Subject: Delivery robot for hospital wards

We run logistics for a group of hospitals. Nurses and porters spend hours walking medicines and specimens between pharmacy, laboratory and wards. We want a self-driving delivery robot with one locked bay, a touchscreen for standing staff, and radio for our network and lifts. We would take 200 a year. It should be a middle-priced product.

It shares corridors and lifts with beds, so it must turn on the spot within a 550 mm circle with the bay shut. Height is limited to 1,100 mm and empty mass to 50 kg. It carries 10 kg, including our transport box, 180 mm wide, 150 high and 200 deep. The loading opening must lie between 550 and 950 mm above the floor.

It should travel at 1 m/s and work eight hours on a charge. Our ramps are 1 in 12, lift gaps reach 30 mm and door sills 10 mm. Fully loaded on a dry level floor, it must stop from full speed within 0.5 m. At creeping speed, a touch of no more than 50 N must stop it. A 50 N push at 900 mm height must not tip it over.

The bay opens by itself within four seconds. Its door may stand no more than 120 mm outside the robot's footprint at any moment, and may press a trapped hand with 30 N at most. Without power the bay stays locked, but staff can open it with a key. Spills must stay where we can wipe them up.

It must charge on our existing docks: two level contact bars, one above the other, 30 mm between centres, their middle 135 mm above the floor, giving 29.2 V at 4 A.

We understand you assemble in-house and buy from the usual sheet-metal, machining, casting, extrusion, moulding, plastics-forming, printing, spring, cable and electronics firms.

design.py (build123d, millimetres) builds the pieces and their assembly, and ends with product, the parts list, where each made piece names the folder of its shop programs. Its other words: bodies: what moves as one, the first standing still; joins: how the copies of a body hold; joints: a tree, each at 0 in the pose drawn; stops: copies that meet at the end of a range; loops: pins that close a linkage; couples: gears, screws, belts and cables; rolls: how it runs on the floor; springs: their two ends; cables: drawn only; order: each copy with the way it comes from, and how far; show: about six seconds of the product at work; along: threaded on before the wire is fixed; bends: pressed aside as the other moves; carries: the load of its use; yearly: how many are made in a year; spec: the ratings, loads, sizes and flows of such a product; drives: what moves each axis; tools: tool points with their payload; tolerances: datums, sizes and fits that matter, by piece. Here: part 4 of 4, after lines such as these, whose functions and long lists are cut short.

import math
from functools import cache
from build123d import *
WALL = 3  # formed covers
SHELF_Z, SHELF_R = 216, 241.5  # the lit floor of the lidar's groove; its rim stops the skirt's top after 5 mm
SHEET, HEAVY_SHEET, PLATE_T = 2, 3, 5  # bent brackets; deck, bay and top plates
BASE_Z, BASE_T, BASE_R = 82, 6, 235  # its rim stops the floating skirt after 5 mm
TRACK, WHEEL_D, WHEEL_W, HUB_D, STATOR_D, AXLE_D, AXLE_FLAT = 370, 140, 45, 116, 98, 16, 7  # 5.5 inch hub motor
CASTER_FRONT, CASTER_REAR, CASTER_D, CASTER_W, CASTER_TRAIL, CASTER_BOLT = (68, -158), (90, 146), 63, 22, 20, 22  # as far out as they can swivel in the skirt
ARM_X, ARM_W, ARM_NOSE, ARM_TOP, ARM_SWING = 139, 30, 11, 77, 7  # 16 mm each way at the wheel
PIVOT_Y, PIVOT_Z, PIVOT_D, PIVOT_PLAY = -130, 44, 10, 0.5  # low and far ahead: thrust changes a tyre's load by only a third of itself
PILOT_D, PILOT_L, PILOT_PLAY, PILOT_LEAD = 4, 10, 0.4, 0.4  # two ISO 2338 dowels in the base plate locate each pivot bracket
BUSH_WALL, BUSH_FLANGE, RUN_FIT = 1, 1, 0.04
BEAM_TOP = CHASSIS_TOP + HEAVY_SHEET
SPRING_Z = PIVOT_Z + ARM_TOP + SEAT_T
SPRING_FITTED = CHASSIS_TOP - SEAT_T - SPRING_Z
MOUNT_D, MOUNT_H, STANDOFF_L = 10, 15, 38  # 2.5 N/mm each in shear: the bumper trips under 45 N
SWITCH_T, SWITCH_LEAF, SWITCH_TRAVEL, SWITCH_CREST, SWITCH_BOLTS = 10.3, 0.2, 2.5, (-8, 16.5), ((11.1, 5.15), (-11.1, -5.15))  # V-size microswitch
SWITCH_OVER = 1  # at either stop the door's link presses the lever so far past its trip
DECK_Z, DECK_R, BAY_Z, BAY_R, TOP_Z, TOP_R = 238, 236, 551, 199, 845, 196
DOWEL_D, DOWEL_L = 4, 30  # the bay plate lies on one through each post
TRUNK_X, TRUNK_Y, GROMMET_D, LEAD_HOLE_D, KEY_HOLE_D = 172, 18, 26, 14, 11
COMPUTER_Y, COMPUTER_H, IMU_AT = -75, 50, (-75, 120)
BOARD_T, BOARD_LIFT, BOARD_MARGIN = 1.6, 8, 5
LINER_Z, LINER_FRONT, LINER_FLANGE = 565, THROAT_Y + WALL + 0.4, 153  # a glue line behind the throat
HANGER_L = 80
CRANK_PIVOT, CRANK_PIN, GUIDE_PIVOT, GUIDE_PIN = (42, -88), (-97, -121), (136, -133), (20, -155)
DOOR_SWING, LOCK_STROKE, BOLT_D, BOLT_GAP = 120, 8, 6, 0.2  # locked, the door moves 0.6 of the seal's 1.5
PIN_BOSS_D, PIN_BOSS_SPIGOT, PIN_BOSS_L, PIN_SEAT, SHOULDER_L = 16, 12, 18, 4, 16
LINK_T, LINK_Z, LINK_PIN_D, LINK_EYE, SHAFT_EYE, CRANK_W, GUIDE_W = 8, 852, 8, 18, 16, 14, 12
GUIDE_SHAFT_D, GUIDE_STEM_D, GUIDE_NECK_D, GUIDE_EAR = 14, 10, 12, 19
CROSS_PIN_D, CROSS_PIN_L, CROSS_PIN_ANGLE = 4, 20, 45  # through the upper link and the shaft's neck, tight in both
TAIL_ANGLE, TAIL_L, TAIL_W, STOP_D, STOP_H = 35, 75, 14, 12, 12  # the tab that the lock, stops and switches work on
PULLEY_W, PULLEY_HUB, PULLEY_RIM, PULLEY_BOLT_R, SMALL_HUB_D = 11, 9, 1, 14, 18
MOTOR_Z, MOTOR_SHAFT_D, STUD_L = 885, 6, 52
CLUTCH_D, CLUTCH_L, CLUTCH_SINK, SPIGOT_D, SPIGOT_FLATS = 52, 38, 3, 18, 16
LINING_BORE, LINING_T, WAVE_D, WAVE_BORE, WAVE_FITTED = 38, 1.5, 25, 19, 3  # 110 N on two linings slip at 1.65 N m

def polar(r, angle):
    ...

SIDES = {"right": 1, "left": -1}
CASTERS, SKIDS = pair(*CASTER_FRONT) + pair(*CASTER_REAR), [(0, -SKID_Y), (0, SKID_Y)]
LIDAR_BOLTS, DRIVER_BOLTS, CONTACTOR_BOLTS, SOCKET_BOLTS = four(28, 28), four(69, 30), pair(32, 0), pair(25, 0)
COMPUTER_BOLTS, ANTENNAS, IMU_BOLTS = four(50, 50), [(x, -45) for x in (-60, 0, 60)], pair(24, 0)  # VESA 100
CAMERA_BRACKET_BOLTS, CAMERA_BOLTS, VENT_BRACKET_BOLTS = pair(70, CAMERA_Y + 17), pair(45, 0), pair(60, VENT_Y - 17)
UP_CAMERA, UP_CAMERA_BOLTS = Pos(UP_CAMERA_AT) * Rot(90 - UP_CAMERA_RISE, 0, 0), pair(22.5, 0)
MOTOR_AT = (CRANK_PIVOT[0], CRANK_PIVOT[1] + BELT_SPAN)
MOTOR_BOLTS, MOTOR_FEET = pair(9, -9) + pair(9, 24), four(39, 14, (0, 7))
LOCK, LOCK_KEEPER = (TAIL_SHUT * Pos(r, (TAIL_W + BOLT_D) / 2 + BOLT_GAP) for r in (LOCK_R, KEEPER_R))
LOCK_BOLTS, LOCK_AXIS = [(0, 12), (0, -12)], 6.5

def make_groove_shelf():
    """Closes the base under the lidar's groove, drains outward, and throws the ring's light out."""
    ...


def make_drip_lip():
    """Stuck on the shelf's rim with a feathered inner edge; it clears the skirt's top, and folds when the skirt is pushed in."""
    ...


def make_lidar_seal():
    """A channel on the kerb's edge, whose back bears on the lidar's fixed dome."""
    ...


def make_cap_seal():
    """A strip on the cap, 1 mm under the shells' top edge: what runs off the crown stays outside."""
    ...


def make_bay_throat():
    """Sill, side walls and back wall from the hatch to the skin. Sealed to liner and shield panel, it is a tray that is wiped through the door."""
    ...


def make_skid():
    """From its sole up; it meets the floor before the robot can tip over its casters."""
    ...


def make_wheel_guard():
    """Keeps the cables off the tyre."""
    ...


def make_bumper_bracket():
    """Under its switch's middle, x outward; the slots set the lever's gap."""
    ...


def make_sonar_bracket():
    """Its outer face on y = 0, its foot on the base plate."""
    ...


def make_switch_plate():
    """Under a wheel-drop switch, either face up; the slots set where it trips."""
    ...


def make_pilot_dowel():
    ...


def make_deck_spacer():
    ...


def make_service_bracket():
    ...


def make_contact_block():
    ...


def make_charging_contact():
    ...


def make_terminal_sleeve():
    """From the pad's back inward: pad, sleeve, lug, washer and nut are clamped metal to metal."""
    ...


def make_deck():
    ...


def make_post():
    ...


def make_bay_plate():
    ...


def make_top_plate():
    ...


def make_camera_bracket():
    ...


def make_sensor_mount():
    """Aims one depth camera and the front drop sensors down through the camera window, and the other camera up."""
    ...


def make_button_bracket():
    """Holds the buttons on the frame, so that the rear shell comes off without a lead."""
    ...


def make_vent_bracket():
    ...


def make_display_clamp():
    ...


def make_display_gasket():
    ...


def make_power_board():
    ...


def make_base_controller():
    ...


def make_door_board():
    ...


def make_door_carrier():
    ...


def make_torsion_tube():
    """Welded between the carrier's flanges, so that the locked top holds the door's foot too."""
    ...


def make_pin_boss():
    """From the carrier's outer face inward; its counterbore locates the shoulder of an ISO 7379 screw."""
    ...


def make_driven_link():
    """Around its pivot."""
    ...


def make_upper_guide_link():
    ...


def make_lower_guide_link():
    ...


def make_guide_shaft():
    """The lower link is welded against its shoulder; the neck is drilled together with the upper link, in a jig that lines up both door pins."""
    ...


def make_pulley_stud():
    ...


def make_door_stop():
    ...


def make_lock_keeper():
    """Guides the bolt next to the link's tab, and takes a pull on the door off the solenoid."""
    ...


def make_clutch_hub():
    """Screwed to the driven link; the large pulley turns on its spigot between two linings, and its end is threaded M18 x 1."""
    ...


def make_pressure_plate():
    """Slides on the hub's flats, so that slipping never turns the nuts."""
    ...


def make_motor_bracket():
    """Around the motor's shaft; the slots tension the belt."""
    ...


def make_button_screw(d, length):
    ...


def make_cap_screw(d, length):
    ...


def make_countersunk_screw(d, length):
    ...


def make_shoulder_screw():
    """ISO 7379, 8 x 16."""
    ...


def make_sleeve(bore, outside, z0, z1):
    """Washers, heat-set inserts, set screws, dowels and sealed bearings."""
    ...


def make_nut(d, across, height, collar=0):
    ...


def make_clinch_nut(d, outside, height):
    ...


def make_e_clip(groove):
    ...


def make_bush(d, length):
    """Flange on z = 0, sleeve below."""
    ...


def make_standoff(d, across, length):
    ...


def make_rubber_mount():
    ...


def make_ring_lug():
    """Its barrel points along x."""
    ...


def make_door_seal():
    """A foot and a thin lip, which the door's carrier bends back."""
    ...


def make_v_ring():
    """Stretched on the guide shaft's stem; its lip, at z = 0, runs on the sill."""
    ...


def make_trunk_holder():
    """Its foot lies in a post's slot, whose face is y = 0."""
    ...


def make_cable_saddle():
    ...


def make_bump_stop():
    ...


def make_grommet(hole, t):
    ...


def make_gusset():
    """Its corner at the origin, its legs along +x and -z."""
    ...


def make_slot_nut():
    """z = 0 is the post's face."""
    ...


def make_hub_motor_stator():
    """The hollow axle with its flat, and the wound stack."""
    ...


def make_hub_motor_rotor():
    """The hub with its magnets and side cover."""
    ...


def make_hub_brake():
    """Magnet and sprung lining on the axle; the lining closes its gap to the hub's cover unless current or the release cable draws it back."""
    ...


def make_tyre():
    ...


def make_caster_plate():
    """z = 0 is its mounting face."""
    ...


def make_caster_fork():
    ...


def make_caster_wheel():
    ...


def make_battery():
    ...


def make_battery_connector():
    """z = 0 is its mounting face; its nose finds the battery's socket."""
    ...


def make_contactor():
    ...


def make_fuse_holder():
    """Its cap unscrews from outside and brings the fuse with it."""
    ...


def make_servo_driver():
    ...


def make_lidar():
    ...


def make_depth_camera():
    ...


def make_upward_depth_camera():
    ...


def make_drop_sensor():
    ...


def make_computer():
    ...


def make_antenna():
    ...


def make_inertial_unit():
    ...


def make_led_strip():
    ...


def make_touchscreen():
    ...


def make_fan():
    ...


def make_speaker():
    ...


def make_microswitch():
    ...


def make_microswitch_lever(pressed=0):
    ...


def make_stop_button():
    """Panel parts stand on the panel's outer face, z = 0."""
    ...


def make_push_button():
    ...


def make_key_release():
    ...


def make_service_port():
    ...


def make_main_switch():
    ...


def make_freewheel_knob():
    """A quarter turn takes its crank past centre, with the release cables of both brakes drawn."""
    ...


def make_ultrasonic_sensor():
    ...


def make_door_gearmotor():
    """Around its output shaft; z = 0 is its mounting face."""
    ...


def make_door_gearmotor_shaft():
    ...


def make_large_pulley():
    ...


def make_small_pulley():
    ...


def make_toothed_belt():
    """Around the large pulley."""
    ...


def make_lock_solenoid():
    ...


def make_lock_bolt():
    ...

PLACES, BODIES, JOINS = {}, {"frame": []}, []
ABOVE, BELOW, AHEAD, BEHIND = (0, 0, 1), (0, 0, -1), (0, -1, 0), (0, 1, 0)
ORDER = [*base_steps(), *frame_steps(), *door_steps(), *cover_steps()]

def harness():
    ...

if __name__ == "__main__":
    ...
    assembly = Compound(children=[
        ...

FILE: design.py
        *[place * make_deck_spacer() for place in PLACES["Deck spacer"]],  # Deck spacer
        *[place * make_service_bracket() for place in PLACES["Service bracket"]],  # Service bracket
        *[place * make_contact_block() for place in PLACES["Contact block"]],  # Contact block
        *[place * make_charging_contact() for place in PLACES["Charging contact"]],  # Charging contact
        *[place * make_deck() for place in PLACES["Deck"]],  # Deck
        *[place * make_post() for place in PLACES["Post"]],  # Post
        *[place * make_bay_plate() for place in PLACES["Bay plate"]],  # Bay plate
        *[place * make_top_plate() for place in PLACES["Top plate"]],  # Top plate
        *[place * make_camera_bracket() for place in PLACES["Camera bracket"]],  # Camera bracket
        *[place * make_vent_bracket() for place in PLACES["Vent bracket"]],  # Vent bracket
        *[place * make_display_clamp() for place in PLACES["Display clamp"]],  # Display clamp
        *[place * make_display_gasket() for place in PLACES["Display gasket"]],  # Display gasket
        *[place * make_power_board() for place in PLACES["Power board"]],  # Power board
        *[place * make_base_controller() for place in PLACES["Base controller"]],  # Base controller
        *[place * make_door_board() for place in PLACES["Door board"]],  # Door board
        *[place * make_door_carrier() for place in PLACES["Door carrier"]],  # Door carrier
        *[place * make_driven_link() for place in PLACES["Driven link"]],  # Driven link
        *[place * make_upper_guide_link() for place in PLACES["Upper guide link"]],  # Upper guide link
        *[place * make_lower_guide_link() for place in PLACES["Lower guide link"]],  # Lower guide link
        *[place * make_guide_shaft() for place in PLACES["Guide shaft"]],  # Guide shaft
        *[place * make_door_stop() for place in PLACES["Door stop"]],  # Door stop
        *[place * make_pulley_stud() for place in PLACES["Pulley stud"]],  # Pulley stud
        *[place * make_motor_bracket() for place in PLACES["Motor bracket"]],  # Motor bracket
        *[place * make_torsion_tube() for place in PLACES["Torsion tube"]],  # Torsion tube
        *[place * make_pin_boss() for place in PLACES["Pin boss"]],  # Pin boss
        *[place * make_lock_keeper() for place in PLACES["Lock keeper"]],  # Lock keeper
        *[place * make_skid() for place in PLACES["Skid"]],  # Skid
        *[place * make_wheel_guard() for place in PLACES["Wheel guard"]],  # Wheel guard
        *[place * make_bumper_bracket() for place in PLACES["Bumper bracket"]],  # Bumper bracket
        *[place * make_groove_shelf() for place in PLACES["Groove shelf"]],  # Groove shelf
        *[place * make_sensor_mount() for place in PLACES["Sensor mount"]],  # Sensor mount
        *[place * make_button_bracket() for place in PLACES["Button bracket"]],  # Button bracket
        *[place * make_switch_plate() for place in PLACES["Switch plate"]],  # Switch plate
        *[place * make_sonar_bracket() for place in PLACES["Sonar bracket"]],  # Sonar bracket
        *[place * make_terminal_sleeve() for place in PLACES["Terminal sleeve"]],  # Terminal sleeve
        *[place * make_bay_throat() for place in PLACES["Bay throat"]],  # Bay throat
        *[place * make_clutch_hub() for place in PLACES["Clutch hub"]],  # Clutch hub
        *[place * make_pressure_plate() for place in PLACES["Pressure plate"]],  # Pressure plate
        *[place * make_button_screw(3, 6) for place in PLACES["Button screw M3x6, thread lock"]],  # Button screw M3x6, thread lock
        *[place * make_button_screw(3, 8) for place in PLACES["Button screw M3x8, nylon patch"]],  # Button screw M3x8, nylon patch
        *[place * make_button_screw(4, 8) for place in PLACES["Button screw M4x8, nylon patch"]],  # Button screw M4x8, nylon patch
        *[place * make_button_screw(4, 10) for place in PLACES["Button screw M4x10, nylon patch"]],  # Button screw M4x10, nylon patch
        *[place * make_button_screw(5, 8) for place in PLACES["Button screw M5x8, thread lock"]],  # Button screw M5x8, thread lock
        *[place * make_button_screw(5, 12) for place in PLACES["Button screw M5x12, thread lock"]],  # Button screw M5x12, thread lock
        *[place * make_button_screw(5, 16) for place in PLACES["Button screw M5x16, thread lock"]],  # Button screw M5x16, thread lock
        *[place * make_cap_screw(3, 14) for place in PLACES["Cap screw M3x14, nylon patch"]],  # Cap screw M3x14, nylon patch
        *[place * make_cap_screw(4, 20) for place in PLACES["Cap screw M4x20, nylon patch"]],  # Cap screw M4x20, nylon patch
        *[place * make_cap_screw(5, 20) for place in PLACES["Cap screw M5x20, thread lock"]],  # Cap screw M5x20, thread lock
        *[place * make_cap_screw(6, 20) for place in PLACES["Cap screw M6x20, thread lock"]],  # Cap screw M6x20, thread lock
        *[place * make_countersunk_screw(4, 10) for place in PLACES["Countersunk screw M4x10, nylon patch"]],  # Countersunk screw M4x10, nylon patch
        *[place * make_countersunk_screw(4, 12) for place in PLACES["Countersunk screw M4x12, thread lock"]],  # Countersunk screw M4x12, thread lock
        *[place * make_countersunk_screw(4, 35) for place in PLACES["Countersunk screw M4x35"]],  # Countersunk screw M4x35
        *[place * make_countersunk_screw(5, 12) for place in PLACES["Countersunk screw M5x12, thread lock"]],  # Countersunk screw M5x12, thread lock
        *[place * make_sleeve(0, 4, -6, 0) for place in PLACES["Set screw M4x6, thread lock"]],  # Set screw M4x6, thread lock
        *[place * make_nut(4, 7, 3.2, 1.8) for place in PLACES["Lock nut M4"]],  # Lock nut M4
        *[place * make_clinch_nut(3, 6.3, 1.5) for place in PLACES["Clinch nut M3"]],  # Clinch nut M3
        *[place * make_clinch_nut(4, 7.9, 2) for place in PLACES["Clinch nut M4"]],  # Clinch nut M4
        *[place * make_clinch_nut(5, 8.7, 2) for place in PLACES["Clinch nut M5"]],  # Clinch nut M5
        *[place * make_sleeve(3, 4, -4, 0) for place in PLACES["Insert M3x4"]],  # Insert M3x4
        *[place * make_sleeve(4, 5, -8, 0) for place in PLACES["Insert M4x8"]],  # Insert M4x8
        *[place * make_e_clip(6) for place in PLACES["E-clip 6"]],  # E-clip 6
        *[place * make_e_clip(8) for place in PLACES["E-clip 8"]],  # E-clip 8
        *[place * make_sleeve(0, DOWEL_D, 0, DOWEL_L) for place in PLACES["Dowel"]],  # Dowel
        *[place * make_pilot_dowel() for place in PLACES["Pilot dowel"]],  # Pilot dowel
        *[place * make_sleeve(0, CROSS_PIN_D, -CROSS_PIN_L / 2, CROSS_PIN_L / 2) for place in PLACES["Spring pin"]],  # Spring pin
        *[place * make_bump_stop() for place in PLACES["Bump stop"]],  # Bump stop
        *[place * make_sleeve(4.3, 12, 0, 1) for place in PLACES["Wide washer M4"]],  # Wide washer M4
        *[place * make_sleeve(4.3, 9, 0, 1) for place in PLACES["Conical washer M4"]],  # Conical washer M4
        *[place * make_ring_lug() for place in PLACES["Ring lug"]],  # Ring lug
        *[place * make_shoulder_screw() for place in PLACES["Shoulder screw"]],  # Shoulder screw
        *[place * make_nut(22, 26, 4) for place in PLACES["Panel nut M22"]],  # Panel nut M22
        *[place * make_nut(19, 22, 3) for place in PLACES["Panel nut M19"]],  # Panel nut M19
        *[place * make_nut(18, 24, 4) for place in PLACES["Panel nut M18"]],  # Panel nut M18
        *[place * make_standoff(3, 5.5, BOARD_LIFT) for place in PLACES["Standoff M3x8"]],  # Standoff M3x8
        *[place * make_standoff(4, 8, SHELF_Z - BEAM_TOP) for place in PLACES["Standoff M4x15"]],  # Standoff M4x15
        *[place * make_standoff(4, 8, STANDOFF_L) for place in PLACES["Standoff M4x38"]],  # Standoff M4x38
        *[place * make_standoff(4, 8, HANGER_L) for place in PLACES["Standoff M4x80"]],  # Standoff M4x80
        *[place * make_rubber_mount() for place in PLACES["Rubber mount"]],  # Rubber mount
        *[place * make_door_seal() for place in PLACES["Door seal"]],  # Door seal
        *[place * make_cap_seal() for place in PLACES["Cap seal"]],  # Cap seal
        *[place * make_drip_lip() for place in PLACES["Drip lip"]],  # Drip lip
        *[place * make_lidar_seal() for place in PLACES["Lidar seal"]],  # Lidar seal
        *[place * make_v_ring() for place in PLACES["V-ring"]],  # V-ring
        *[place * make_trunk_holder() for place in PLACES["Trunk holder"]],  # Trunk holder
        *[place * make_cable_saddle() for place in PLACES["Cable saddle"]],  # Cable saddle
        *[place * make_grommet(GROMMET_D, PLATE_T) for place in PLACES["Grommet"]],  # Grommet
        *[place * make_grommet(LEAD_HOLE_D, BASE_T) for place in PLACES["Motor lead grommet"]],  # Motor lead grommet
        *[place * make_grommet(KEY_HOLE_D, PLATE_T + HEAVY_SHEET) for place in PLACES["Key cable grommet"]],  # Key cable grommet
        *[place * make_bush(PIVOT_D, 10) for place in PLACES["Arm bush"]],  # Arm bush
        *[place * make_bush(LINK_PIN_D, 7.5) for place in PLACES["Link bush"]],  # Link bush
        *[place * make_bush(GUIDE_NECK_D, 7) for place in PLACES["Neck bush"]],  # Neck bush
        *[place * make_gusset() for place in PLACES["Gusset"]],  # Gusset
        *[place * make_slot_nut() for place in PLACES["Slot nut"]],  # Slot nut
        *[place * make_hub_motor_stator() for place in PLACES["Hub motor stator"]],  # Hub motor stator
        *[place * make_hub_motor_rotor() for place in PLACES["Hub motor rotor"]],  # Hub motor rotor
        *[place * make_hub_brake() for place in PLACES["Hub brake"]],  # Hub brake
        *[place * make_sleeve(17, 35, 0, 10) for place in PLACES["Hub bearing"]],  # Hub bearing
        *[place * make_tyre() for place in PLACES["Tyre"]],  # Tyre
        *[place * make_caster_plate() for place in PLACES["Caster plate"]],  # Caster plate
        *[place * make_caster_fork() for place in PLACES["Caster fork"]],  # Caster fork
        *[place * make_caster_wheel() for place in PLACES["Caster wheel"]],  # Caster wheel
        *[place * make_battery() for place in PLACES["Battery"]],  # Battery
        *[place * make_battery_connector() for place in PLACES["Battery connector"]],  # Battery connector
        *[place * make_contactor() for place in PLACES["Contactor"]],  # Contactor
        *[place * make_fuse_holder() for place in PLACES["Fuse holder"]],  # Fuse holder
        *[place * make_fuse_holder() for place in PLACES["Branch fuse holder"]],  # Branch fuse holder
        *[place * make_main_switch() for place in PLACES["Main switch"]],  # Main switch
        *[place * make_freewheel_knob() for place in PLACES["Freewheel knob"]],  # Freewheel knob
        *[place * make_servo_driver() for place in PLACES["Servo driver"]],  # Servo driver
        *[place * make_lidar() for place in PLACES["Lidar"]],  # Lidar
        *[place * make_depth_camera() for place in PLACES["Depth camera"]],  # Depth camera
        *[place * make_upward_depth_camera() for place in PLACES["Upward depth camera"]],  # Upward depth camera
        *[place * make_ultrasonic_sensor() for place in PLACES["Ultrasonic sensor"]],  # Ultrasonic sensor
        *[place * make_drop_sensor() for place in PLACES["Drop sensor"]],  # Drop sensor
        *[place * make_computer() for place in PLACES["Computer"]],  # Computer
        *[place * make_antenna() for place in PLACES["Antenna"]],  # Antenna
        *[place * make_inertial_unit() for place in PLACES["Inertial unit"]],  # Inertial unit
        *[place * make_led_strip() for place in PLACES["LED strip"]],  # LED strip
        *[place * make_touchscreen() for place in PLACES["Touchscreen"]],  # Touchscreen
        *[place * make_fan() for place in PLACES["Fan"]],  # Fan
        *[place * make_speaker() for place in PLACES["Speaker"]],  # Speaker
        *[place * make_microswitch() for place in PLACES["Microswitch"]],  # Microswitch
        *[place * make_microswitch_lever() for place in PLACES["Microswitch lever"]],  # Microswitch lever
        *[place * make_microswitch_lever(SWITCH_TRAVEL + SWITCH_OVER - 0.2) for place in PLACES["Microswitch lever, pressed"]],  # Microswitch lever, pressed
        *[place * make_stop_button() for place in PLACES["Stop button"]],  # Stop button
        *[place * make_push_button() for place in PLACES["Push button"]],  # Push button
        *[place * make_push_button() for place in PLACES["Release button"]],  # Release button
        *[place * make_key_release() for place in PLACES["Key release"]],  # Key release
        *[place * make_service_port() for place in PLACES["Service port"]],  # Service port
        *[place * make_door_gearmotor() for place in PLACES["Door gearmotor"]],  # Door gearmotor
        *[place * make_door_gearmotor_shaft() for place in PLACES["Door gearmotor shaft"]],  # Door gearmotor shaft
        *[place * make_toothed_belt() for place in PLACES["Toothed belt"]],  # Toothed belt
        *[place * make_small_pulley() for place in PLACES["Small pulley"]],  # Small pulley
        *[place * make_large_pulley() for place in PLACES["Large pulley"]],  # Large pulley
        *[place * make_sleeve(SPIGOT_D + RUN_FIT, SPIGOT_D + 2 * BUSH_WALL + 0.12, 0, PULLEY_W - 1) for place in PLACES["Pulley bush"]],  # Pulley bush
        *[place * make_sleeve(LINING_BORE, CLUTCH_D, 0, LINING_T) for place in PLACES["Friction lining"]],  # Friction lining
        *[place * make_sleeve(WAVE_BORE, WAVE_D, 0, WAVE_FITTED) for place in PLACES["Wave spring washer"]],  # Wave spring washer
        *[place * make_lock_solenoid() for place in PLACES["Lock solenoid"]],  # Lock solenoid
        *[place * make_lock_bolt() for place in PLACES["Lock bolt"]],  # Lock bolt
    ])


# ================================================================ product
def made(folder, material, finish):
    return {"folder": folder, "material": material, "finish": finish}


def bought(name, finish, grams, threads=None, **more):
    return {"bought": name, "finish": finish, "grams": grams, **({"threads": threads} if threads else {}), **more}


def thread(d, pitch, z0, z1, points=((0, 0),), male=False):
    return [{"male": male, "d": d, "pitch": pitch, "from": [x, y, z0], "to": [x, y, z1]} for x, y in points]


def hinge(name, on, moves, at, axis, **more):
    return {"name": name, "type": "hinge", "on": on, "moves": moves, "at": list(at), "axis": list(axis), **more}


HUB_MOTOR = "5.5 inch direct-drive hub servo motor 24 V 150 W, 5 N m, with Hall sensors, 1024-line encoder and spring-applied brake 2.5 N m, 24 V 7 W, with hand release by cable"
CASTER = "swivel caster 63 mm, polyurethane, ball race, 40 kg"
GEARMOTOR = "worm gear motor 24 V 6 W, 25 rpm, 0.6 N m, with encoder and suppression capacitors"
SOLENOID = "solenoid bolt 24 V 6 W, 8 mm stroke, 5 N, spring extended, with an eye for a release cable"
MICROSWITCH = "microswitch with leaf lever, V size, 24 V 1 A"
ACROSS = (1, 0, 0)

product = {
    "name": "Hospital delivery robot",
    "yearly": 200,
    "pieces": {
        "Skirt": made("skirt", "ABS", "white plastic"),
        "Light ring window": made("light_ring_window", "PC", "#efe4ff plastic"),  # opal; the finish is its colour when lit
        "Front shell": made("front_shell", "ABS", "white plastic"),
        "Rear shell": made("rear_shell", "ABS", "white plastic"),
        "Flank panel": made("flank_panel", "PC", "#26282b plastic"),
        "Shield panel": made("shield_panel", "PC", "black plastic"),
        "Camera window": made("camera_window", "PC", "black plastic"),
        "Door": made("door", "PC-ABS", "black plastic"),
        "Door grip": made("door_grip", "PA12", "black plastic"),
        "Cap": made("cap", "PC-ABS", "black plastic"),
        "Bezel": made("bezel", "PA12", "black paint"),
        "Bay liner": made("bay_liner", "ABS", "dark grey plastic"),
        "Shell block": made("shell_block", "ABS", "white plastic"),
        "Deck block": made("deck_block", "ABS", "white plastic"),
        "Door block": made("door_block", "ABS", "black plastic"),
        "Panel block": made("panel_block", "ABS", "black plastic"),
        "Base plate": made("base_plate", "mild steel S235", "dark grey paint"),
        "Chassis frame": made("chassis_frame", "steel DC01", "dark grey paint"),
        "Spring beam": made("spring_beam", "mild steel S235", "dark grey paint"),
        "Battery tray": made("battery_tray", "steel DC01", "dark grey paint"),
        "Foam pad": made("foam_pad", "foam", "black foam"),  # drawn free; battery and liner squeeze it by a quarter
        "Pivot bracket": made("pivot_bracket", "mild steel S235", "zinc steel"),
        "Suspension arm": made("suspension_arm", "aluminium 6061-T6", "aluminium"),
        "Axle clamp": made("axle_clamp", "aluminium 6061-T6", "aluminium"),
        "Pivot pin": made("pivot_pin", "stainless steel 303", "stainless steel"),
        "Spring": made("spring", "spring steel", "blackened steel"),
        "Spring seat": made("spring_seat", "acetal (POM)", "white plastic"),
        "Deck spacer": made("deck_spacer", "stainless steel 303", "stainless steel"),
        "Service bracket": made("service_bracket", "steel DC01", "dark grey paint"),
        "Contact block": made("contact_block", "acetal (POM)", "black plastic"),
        "Charging contact": made("charging_contact", "copper", "nickel"),
        "Deck": made("deck", "aluminium 6061-T6", "aluminium"),
        "Post": made("post", "aluminium 6063-T6", "aluminium"),
        "Bay plate": made("bay_plate", "aluminium 6061-T6", "aluminium"),
        "Top plate": made("top_plate", "aluminium 6061-T6", "aluminium"),
        "Camera bracket": made("camera_bracket", "mild steel S235", "dark grey paint"),
        "Vent bracket": made("vent_bracket", "steel DC01", "dark grey paint"),
        "Display clamp": made("display_clamp", "aluminium 5052-H32", "aluminium"),
        "Display gasket": made("display_gasket", "foam", "black foam"),  # drawn free; the display squeezes it by a third
        "Power board": made("power_board", "FR4", "green"),
        "Base controller": made("base_controller", "FR4", "green"),
        "Door board": made("door_board", "FR4", "green"),
        "Door carrier": made("door_carrier", "aluminium 5052-H32", "aluminium"),
        "Driven link": made("driven_link", "structural steel S355", "zinc steel"),
        "Upper guide link": made("upper_guide_link", "structural steel S355", "zinc steel"),
        "Lower guide link": made("lower_guide_link", "structural steel S355", "zinc steel"),
        "Guide shaft": made("guide_shaft", "structural steel S355", "zinc steel"),
        "Door stop": made("door_stop", "stainless steel 303", "stainless steel"),
        "Pulley stud": made("pulley_stud", "stainless steel 303", "stainless steel"),
        "Motor bracket": made("motor_bracket", "steel DC01", "dark grey paint"),
        "Torsion tube": made("torsion_tube", "aluminium 6063-T6", "aluminium"),
        "Pin boss": made("pin_boss", "aluminium 6061-T6", "aluminium"),
        "Lock keeper": made("lock_keeper", "brass C360", "brass"),
        "Skid": made("skid", "aluminium 6061-T6", "aluminium"),
        "Wheel guard": made("wheel_guard", "aluminium 5052-H32", "aluminium"),
        "Bumper bracket": made("bumper_bracket", "aluminium 5052-H32", "aluminium"),
        "Groove shelf": made("groove_shelf", "ABS", "#efe4ff plastic"),  # white; the finish is its colour when lit

        "Sensor mount": made("sensor_mount", "PA12", "black plastic"),
        "Button bracket": made("button_bracket", "aluminium 5052-H32", "dark grey paint"),
        "Switch plate": made("switch_plate", "aluminium 5052-H32", "aluminium"),
        "Sonar bracket": made("sonar_bracket", "aluminium 5052-H32", "aluminium"),
        "Terminal sleeve": made("terminal_sleeve", "brass C360", "nickel"),
        "Bay throat": made("bay_throat", "ABS", "dark grey plastic"),
        "Clutch hub": made("clutch_hub", "aluminium 6061-T6", "aluminium"),
        "Pressure plate": made("pressure_plate", "mild steel S235", "zinc steel"),
        "Button screw M3x6, thread lock": {"bought": "ISO7380 M3x6"},
        "Button screw M3x8, nylon patch": {"bought": "ISO7380 M3x8"},
        "Button screw M4x8, nylon patch": {"bought": "ISO7380 M4x8"},
        "Button screw M4x10, nylon patch": {"bought": "ISO7380 M4x10"},
        "Button screw M5x8, thread lock": {"bought": "ISO7380 M5x8"},
        "Button screw M5x12, thread lock": {"bought": "ISO7380 M5x12"},
        "Button screw M5x16, thread lock": {"bought": "ISO7380 M5x16"},
        "Cap screw M3x14, nylon patch": {"bought": "ISO4762 M3x14"},
        "Cap screw M4x20, nylon patch": {"bought": "ISO4762 M4x20"},
        "Cap screw M5x20, thread lock": {"bought": "ISO4762 M5x20"},
        "Cap screw M6x20, thread lock": {"bought": "ISO4762 M6x20"},
        "Countersunk screw M4x10, nylon patch": {"bought": "ISO10642 M4x10"},
        "Countersunk screw M4x12, thread lock": {"bought": "ISO10642 M4x12"},
        "Countersunk screw M4x35": {"bought": "ISO10642 M4x35"},
        "Countersunk screw M5x12, thread lock": {"bought": "ISO10642 M5x12"},
        "Set screw M4x6, thread lock": {"bought": "ISO4026 M4x6"},
        "Lock nut M4": {"bought": "ISO10511 M4"},
        "Clinch nut M3": {"bought": "CLINCH M3"},
        "Clinch nut M4": {"bought": "CLINCH M4"},
        "Clinch nut M5": {"bought": "CLINCH M5"},
        "Insert M3x4": {"bought": "INSERT M3x4"},
        "Insert M4x8": {"bought": "INSERT M4x8"},
        "E-clip 6": {"bought": "DIN6799 6"},
        "E-clip 8": {"bought": "DIN6799 8"},
        "Dowel": {"bought": "ISO2338 4x30"},
        "Pilot dowel": {"bought": f"ISO2338 {PILOT_D}x{PILOT_L}"},
        "Spring pin": bought("coiled spring pin, heavy duty, ISO 8748 4 x 20", "blackened steel", 1.6),  # drawn solid, as squeezed into its hole
        "Bump stop": {"bought": "FOOT 16x3"},
        "Wide washer M4": bought("wide washer ISO 7093 4.3 x 12 x 1", "zinc steel", 0.8),
        "Conical washer M4": bought("conical spring washer DIN 6796 4.3 x 9 x 1", "zinc steel", 0.4),  # drawn pressed flat
        "Ring lug": bought("crimp ring terminal DIN 46234 4-2.5, tinned copper", "nickel", 1),
        "Shoulder screw": bought("shoulder screw ISO 7379 8 x 16, M6, with thread lock", "blackened steel", 13, thread(6, 1, -SHOULDER_L, -SHOULDER_L - 11, male=True)),
        "Panel nut M22": bought("panel nut M22 x 1", "nickel", 6, thread(22, 1, 0, 4)),
        "Panel nut M19": bought("panel nut M19 x 1", "nickel", 3, thread(19, 1, 0, 3)),
        "Panel nut M18": bought("panel nut M18 x 1", "nickel", 7, thread(18, 1, 0, 4)),
        "Standoff M3x8": bought("hexagon standoff M3 x 8, male and female", "brass", 1.6, thread(3, 0.5, 0, -5, male=True) + thread(3, 0.5, BOARD_LIFT, BOARD_LIFT - 6)),
        "Standoff M4x15": bought(f"hexagon standoff M4 x {SHELF_Z - BEAM_TOP}, male and female", "zinc steel", 6, thread(4, 0.7, 0, -6, male=True) + thread(4, 0.7, SHELF_Z - BEAM_TOP, SHELF_Z - BEAM_TOP - 8)),
        "Standoff M4x38": bought("hexagon standoff M4 x 38, male and female", "zinc steel", 17, thread(4, 0.7, 0, -6, male=True) + thread(4, 0.7, STANDOFF_L, STANDOFF_L - 8)),
        "Standoff M4x80": bought(f"hexagon standoff M4 x {HANGER_L}, male and female", "zinc steel", 34, thread(4, 0.7, 0, -6, male=True) + thread(4, 0.7, HANGER_L, HANGER_L - 8)),
        "Rubber mount": bought("rubber mount 10 x 15, 45 Shore A, M4 male and female", "black rubber", 4, thread(4, 0.7, 0, -6, male=True) + thread(4, 0.7, MOUNT_H, MOUNT_H - 5)),
        "Door seal": bought("self-adhesive silicone lip seal 7 x 7.5, lip 0.5, cut to length", "dark grey rubber", 13, material="silicone"),
        "Cap seal": bought("self-adhesive closed-cell EPDM foam strip 9 x 4.8, cut to length", "black foam", 6, material="foam"),  # drawn free
        "Drip lip": bought("self-adhesive translucent silicone lip strip 17 x 1, cut to length", "#efe4ff plastic", 22, material="silicone"),  # the finish is its colour when lit
        "Lidar seal": bought("silicone edge channel for 3 mm sheet, cut to length", "black rubber", 3, material="silicone"),
        "V-ring": bought("V-ring seal V-10A", "black rubber", 0.5, material="rubber NBR"),
        "Trunk holder": bought("cable holder clip for slot 6, with cable tie", "black plastic", 3, material="PA6"),
        "Cable saddle": bought("self-adhesive cable saddle 19 x 19 on a 30 mm stem, for 6 mm cable", "black plastic", 2, material="PA6"),
        "Grommet": bought("open grommet, 26 mm hole, 5 mm plate", "black rubber", 3, material="rubber EPDM"),
        "Motor lead grommet": bought("open grommet, 14 mm hole, 6 mm plate", "black rubber", 1.5, material="rubber EPDM"),
        "Key cable grommet": bought("open grommet, 11 mm hole, 8 mm plate", "black rubber", 1, material="rubber EPDM"),
        "Arm bush": bought("flanged polymer bush 10 x 12 x 10", "dark grey plastic", 0.7, material="PA6"),
        "Link bush": bought("flanged polymer bush 8 x 10 x 7.5", "dark grey plastic", 0.4, material="PA6"),
        "Neck bush": bought("flanged polymer bush 12 x 14 x 7", "dark grey plastic", 0.6, material="PA6"),
        "Gusset": bought("die-cast corner bracket 28 x 28 x 20", "aluminium", 12),
        "Slot nut": bought("slot nut M5, slot 6", "zinc steel", 2, thread(5, 0.8, -0.6, -4.8)),
        "Hub motor stator": bought(HUB_MOTOR, "steel", 1350),
        "Hub motor rotor": bought(HUB_MOTOR, "aluminium", 1100),
        "Hub brake": bought(HUB_MOTOR, "blackened steel", 350),  # drawn released; its armature moves inside the unit
        "Hub bearing": bought(HUB_MOTOR, "steel", 40),  # one piece on the wheel; its inner ring stands still with the axle
        "Tyre": bought(HUB_MOTOR, "black rubber", 250),
        "Caster plate": bought(CASTER, "zinc steel", 125),
        "Caster fork": bought(CASTER, "zinc steel", 110),
        "Caster wheel": bought(CASTER, "grey plastic", 80),
        "Battery": bought("LiFePO4 battery 25.6 V 20 Ah 512 Wh with protection board, thermistor, charge gauge and CAN port", "#1f4f9c plastic", 4500),
        "Battery connector": bought("floating blind-mate battery connector, 2 x 50 A and 4 signal pins, touch-proof", "black plastic", 30),
        "Contactor": bought("DC contactor 50 A, coil 24 V 2 W", "black plastic", 160),
        "Fuse holder": bought("panel fuse holder for 10 x 38, with 30 A DC fuse", "black plastic", 45, thread(22, 1, 0, -12, male=True)),
        "Branch fuse holder": bought("panel fuse holder for 10 x 38, with 8 A DC fuse", "black plastic", 45, thread(22, 1, 0, -12, male=True)),
        "Main switch": bought("rotary battery switch 48 V 50 A", "red plastic", 50, thread(22, 1, 0, -12, male=True)),  # its knob turns inside the unit
        "Freewheel knob": bought("quarter-turn cable release 22 mm, latching past centre, two Bowden pulls of 6 mm and 40 N, NC contact 24 V 1 A", "yellow plastic", 90, thread(22, 1, 0, -12, male=True)),  # its knob turns inside the unit
        "Servo driver": bought("dual hub servo driver 24 V, 2 x 15 A, 30 A peak, CAN", "black paint", 430),
        "Lidar": bought("planar lidar, 25 m, 5 V 2 W", "black plastic", 190, thread(3, 0.5, 0, 6, LIDAR_BOLTS)),  # its head spins inside the unit
        "Depth camera": bought("depth camera, USB 5 V 2.4 W", "black plastic", 300, thread(3, 0.5, 0, 6, CAMERA_BOLTS)),
        "Upward depth camera": bought("infrared depth camera, field 87 x 58 degrees, from 0.2 m, USB 5 V 2 W", "black plastic", 75, thread(3, 0.5, 0, 6, UP_CAMERA_BOLTS)),
        "Ultrasonic sensor": bought("ultrasonic sensor M18, 5 V 0.1 W", "black plastic", 25, thread(18, 1, 0, -16, male=True)),
        "Drop sensor": bought("infrared time-of-flight distance sensor, 2 m, 5 V 0.15 W", "black plastic", 5),
        "Computer": bought("fanless navigation computer 12 V 25 W with Wi-Fi, cellular and lift radio", "dark grey paint", 1050, thread(4, 0.7, 0, 8, COMPUTER_BOLTS) + thread(6, 0.7, COMPUTER_H, COMPUTER_H + 6, ANTENNAS, True)),
        "Antenna": bought("stub antenna, SMA", "black plastic", 9, thread(6, 0.7, 0, 7)),
        "Inertial unit": bought("inertial measurement unit, USB 5 V 0.3 W", "orange paint", 60),
        "LED strip": bought("flexible COB LED ring, RGB, opal, 5 V 4 W, self-adhesive", "#d9c2ff plastic", 30),
        "Touchscreen": bought("touch display 7.6 inch, USB-C 5 V 3 W", "#d8b8f5 plastic", 240),
        "Fan": bought("fan 60 x 60 x 10, 12 V 1.2 W", "black plastic", 28),  # its rotor turns inside the unit
        "Speaker": bought("speaker 52 mm, 8 ohm 3 W", "black plastic", 55),
        "Microswitch": bought(MICROSWITCH, "black plastic", 7),
        "Microswitch lever": bought(MICROSWITCH, "stainless steel", 0.2, flexible=True),
        "Microswitch lever, pressed": bought(MICROSWITCH, "stainless steel", 0.2, flexible=True),  # the same lever, as the shut door holds it: 3.5 mm from free
        "Stop button": bought("emergency stop button 22 mm, twist release, two NC contacts 24 V 3 A", "red plastic", 45, thread(22, 1, 0, -14, male=True)),  # its head, like those of the push buttons, moves inside the unit
        "Push button": bought("latching push button 19 mm, 24 V 2 A", "stainless steel", 20, thread(19, 1, 0, -14, male=True)),
        "Release button": bought("momentary push button 19 mm, 24 V 2 A", "stainless steel", 20, thread(19, 1, 0, -14, male=True)),
        "Key release": bought("key lock 19 mm with Bowden pull, 8 mm stroke, spring return", "chrome", 70, thread(19, 1, 0, -12, male=True)),  # its barrel turns inside the unit
        "Service port": bought("panel USB socket 22 mm", "black plastic", 15, thread(22, 1, 0, -24, male=True)),
        "Door gearmotor": bought(GEARMOTOR, "zinc steel", 185, thread(3, 0.5, 0, 6, MOTOR_BOLTS)),
        "Door gearmotor shaft": bought(GEARMOTOR, "steel", 9),
        "Toothed belt": bought("endless toothed belt HTD 345-3M-9, 3 mm pitch, glass cord", "black rubber", 8),
        "Small pulley": bought("flanged toothed pulley HTD 20-3M-09, bore 6, aluminium", "aluminium", 12, [{"male": False, "d": 4, "pitch": 0.7, "from": [0, SMALL_HUB_D / 2, PULLEY_HUB / 2], "to": [0, MOTOR_SHAFT_D / 2, PULLEY_HUB / 2]}]),
        "Large pulley": bought("toothed plate pulley HTD 60-3M-09, bore 20 H7, aluminium, hard anodised", "aluminium", 62),
        "Pulley bush": bought("polymer sleeve bush 18 x 20 x 10, press fit, 0.12 over size outside", "dark grey plastic", 0.8, material="PA6"),  # its bore is drawn as fitted
        "Friction lining": bought("organic friction washer 38 x 52 x 1.5, friction 0.33 dry", "#4a3a2a plastic", 3),
        "Wave spring washer": bought("crest-to-crest wave spring washer 19 x 25, free height 6.6, 110 N at 3", "stainless steel", 3),  # drawn as the room that it takes when fitted
        "Lock solenoid": bought(SOLENOID, "zinc steel", 35),
        "Lock bolt": bought(SOLENOID, "steel", 5),
    },
    "bodies": BODIES,  # the skirt is listed with the frame, but floats 5 mm each way on its rubber mounts and presses the five bumper switches
    "joins": JOINS,
    "joints": [
        *[hinge(f"{side} suspension", "frame", f"{side} arm", (s * ARM_X, PIVOT_Y, PIVOT_Z), ACROSS, range=[-ARM_SWING, ARM_SWING]) for side, s in SIDES.items()],  # below 0 only where the floor falls away
        *[hinge(f"{side} wheel", f"{side} arm", f"{side} wheel", (s * TRACK / 2, 0, WHEEL_D / 2), ACROSS) for side, s in SIDES.items()],
        *[hinge(f"caster swivel {k}", "frame", f"caster fork {k}", (x, y, BASE_Z - 10), ABOVE) for k, (x, y) in enumerate(CASTERS, 1)],
        *[hinge(f"caster wheel {k}", f"caster fork {k}", f"caster wheel {k}", (x, y + CASTER_TRAIL, CASTER_D / 2), ACROSS) for k, (x, y) in enumerate(CASTERS, 1)],
        {"name": "lock", "type": "slide", "on": "frame", "moves": "lock bolt", "at": list((LOCK * Pos(0, 0, LOCK_AXIS)).position), "axis": [*polar(1, TAIL_ANGLE), 0], "range": [0, LOCK_STROKE]},  # its return spring and both stops are inside the solenoid
        hinge("door link", "frame", "driven link", (*CRANK_PIVOT, LINK_Z), ABOVE, range=[0, DOOR_SWING], after={"lock": LOCK_STROKE}),
        hinge("door pin", "driven link", "door", (*CRANK_PIN, LINK_Z), ABOVE),
        hinge("guide links", "frame", "guide links", (*GUIDE_PIVOT, TOP_Z), ABOVE),
        hinge("door motor", "frame", "motor pulley", (*MOTOR_AT, MOTOR_Z), ABOVE),
    ],
    "loops": [{"between": ["door", "guide links"], "at": [*GUIDE_PIN, LINK_Z], "axis": list(ABOVE)}],
    "couples": [{"follows": "door motor", "drive": "door link", "between": ["Small pulley-1", "Large pulley-1"], "belt": "Toothed belt-1"}],
    "stops": [
        *[{"joint": f"{side} suspension", "at": end * ARM_SWING, "between": [f"Suspension arm-{k + 1}", f"Bump stop-{2 * k + 1 + (end > 0)}"]} for k, side in enumerate(SIDES) for end in (-1, 1)],
        *[{"joint": "door link", "at": at, "between": ["Driven link-1", f"Door stop-{k}"]} for k, at in ((1, 0), (2, DOOR_SWING))],
    ],
    "bends": [["Microswitch lever-1", "Suspension arm-1"], ["Microswitch lever-2", "Suspension arm-2"], ["Microswitch lever, pressed-1", "Driven link-1"], ["Microswitch lever-8", "Driven link-1"], ["Door seal-1", "Door carrier-1"], ["V-ring-1", "Bay throat-1"]],
    "springs": [
        *[{"copy": f"Spring-{k}", "from": [f"{side} arm", [s * ARM_X, 0, SPRING_Z]], "to": ["frame", [s * ARM_X, 0, SPRING_Z + SPRING_FITTED]]} for k, (side, s) in enumerate(SIDES.items(), 1)],
    ],
    "rolls": {"along": list(AHEAD), "wheels": [["right wheel", "Tyre-1"], ["left wheel", "Tyre-2"], *[[f"caster wheel {k}", f"Caster wheel-{k}"] for k in range(1, 5)]]},
    "drives": [
        *[{"joint": f"{side} wheel", "by": [f"Hub motor stator-{k}", f"Hub motor rotor-{k}"], "rated": 5, "peak": 9, "speed": 820, "brake": True} for k, side in enumerate(SIDES, 1)],  # the driver ramps at 0.6 m/s2, and reverses at 0.3 m/s at most
        {"joint": "door link", "by": ["Door gearmotor-1", "Door gearmotor shaft-1"], "rated": 1.5, "peak": 1.65, "speed": 50, "brake": False},  # the peak is where the clutch is set to slip
        {"joint": "lock", "by": ["Lock solenoid-1", "Lock bolt-1"], "rated": 5, "peak": 8, "speed": 40, "brake": False},
    ],
    "tools": [{"on": "Bay liner-1", "at": [0, 20, LINER_Z + WALL], "payload_kg": 10}],
    "carries": [{"on": ["Bay liner-1"], "newtons": 100}],
    "tolerances": {"together": [["Guide shaft", "Upper guide link"]]},
    # Rails
    #   Battery 25.6 V, 30 A: battery > connector > 30 A fuse > main switch > contactor > servo driver, in 4 mm2; return from the driver to the battery.
    #   24 V, 4 A: from the contactor's live stud in 4 mm2 to the 8 A fuse, then in 1.3 mm2 to the power board's 5 A fuse, both converters and the stop button.
    #   Safe 24 V, 2 A: stop button > the power board's ENABLE switch > door board, and through 22 ohm to the contactor's load stud, which precharges the driver.
    #   Drive 24 V, 0.7 A: safe 24 V > the power board's RUN switch > contactor coil and both brakes.
    #   12 V, 5 A: power board, for the computer with all that hangs on it, and the fan: 3.6 A at most. 5 V, 3 A: power board, for base controller, sensors and light ring.
    #   Charge 29.2 V, 4 A: rear contacts > the power board's diodes, which keep them dead off the dock > its fuse > 8 A fuse > main switch > battery.
    # Loads and inputs
    #   Hub motors (12 A peak each) with Hall sensors and encoders: servo driver, one 6 mm lead each.
    #   Freewheel knob: frees both brakes by Bowden cables, with no power; its NC contact is in series with the contactor's coil, so the robot cannot drive meanwhile.
    #   Stop button: its first NC contact feeds safe 24 V, and so cuts all drives and drops the brakes; second to the base controller; yellow lead, right trunk.
    #   ENABLE and RUN: outputs of the base controller, off when it is off or in reset. A bumper, an edge, a dropped wheel or the stop button clears RUN until it is reset on the screen.
    #   Power button: the converters' enable, left trunk. Release button: frees the brakes while it is held, for pushing, left trunk. Service port: computer, right trunk.
    #   Bumper switches (three in front and two behind, NC, each set in series), two wheel-drop switches, four drop and five ultrasonic sensors, light ring, dock voltage: base controller.
    #   Door gearmotor (1 A peak) with its encoder, lock solenoid (0.25 A), shut and open switches: door board, one lead each. Without power the key draws the bolt, and the clutch slips.
    #   CAN, violet: servo driver - base controller - door board, with a stub to the battery's gauge. Serial, blue: base controller - computer.
    #   Lidar, both depth cameras, inertial unit, touchscreen and speakers: computer, one lead each.
    "cables": harness(),  # but for the single battery and charge wires, each is one lead with all its cores
    "order": ORDER,  # the cables have no steps: each is laid and plugged before the plate or cover that hides it
    "show": [
        {"move": {"roll": 450}, "seconds": 1.5},
        {"light": True, "seconds": 0.3},
        {"move": {"lock": LOCK_STROKE}, "seconds": 0.3},
        {"move": {"door link": DOOR_SWING}, "seconds": 2.4},
        {"move": {"door link": 0}, "seconds": 2.4},
        {"move": {"lock": 0}, "seconds": 0.3},
        {"move": {"roll": 0}, "seconds": 1.5},
    ],
    "spec": {"size": [500, 502, 990], "grams": 40000, "volts": 25.6, "watts": 60, "run_hours": 8},
}
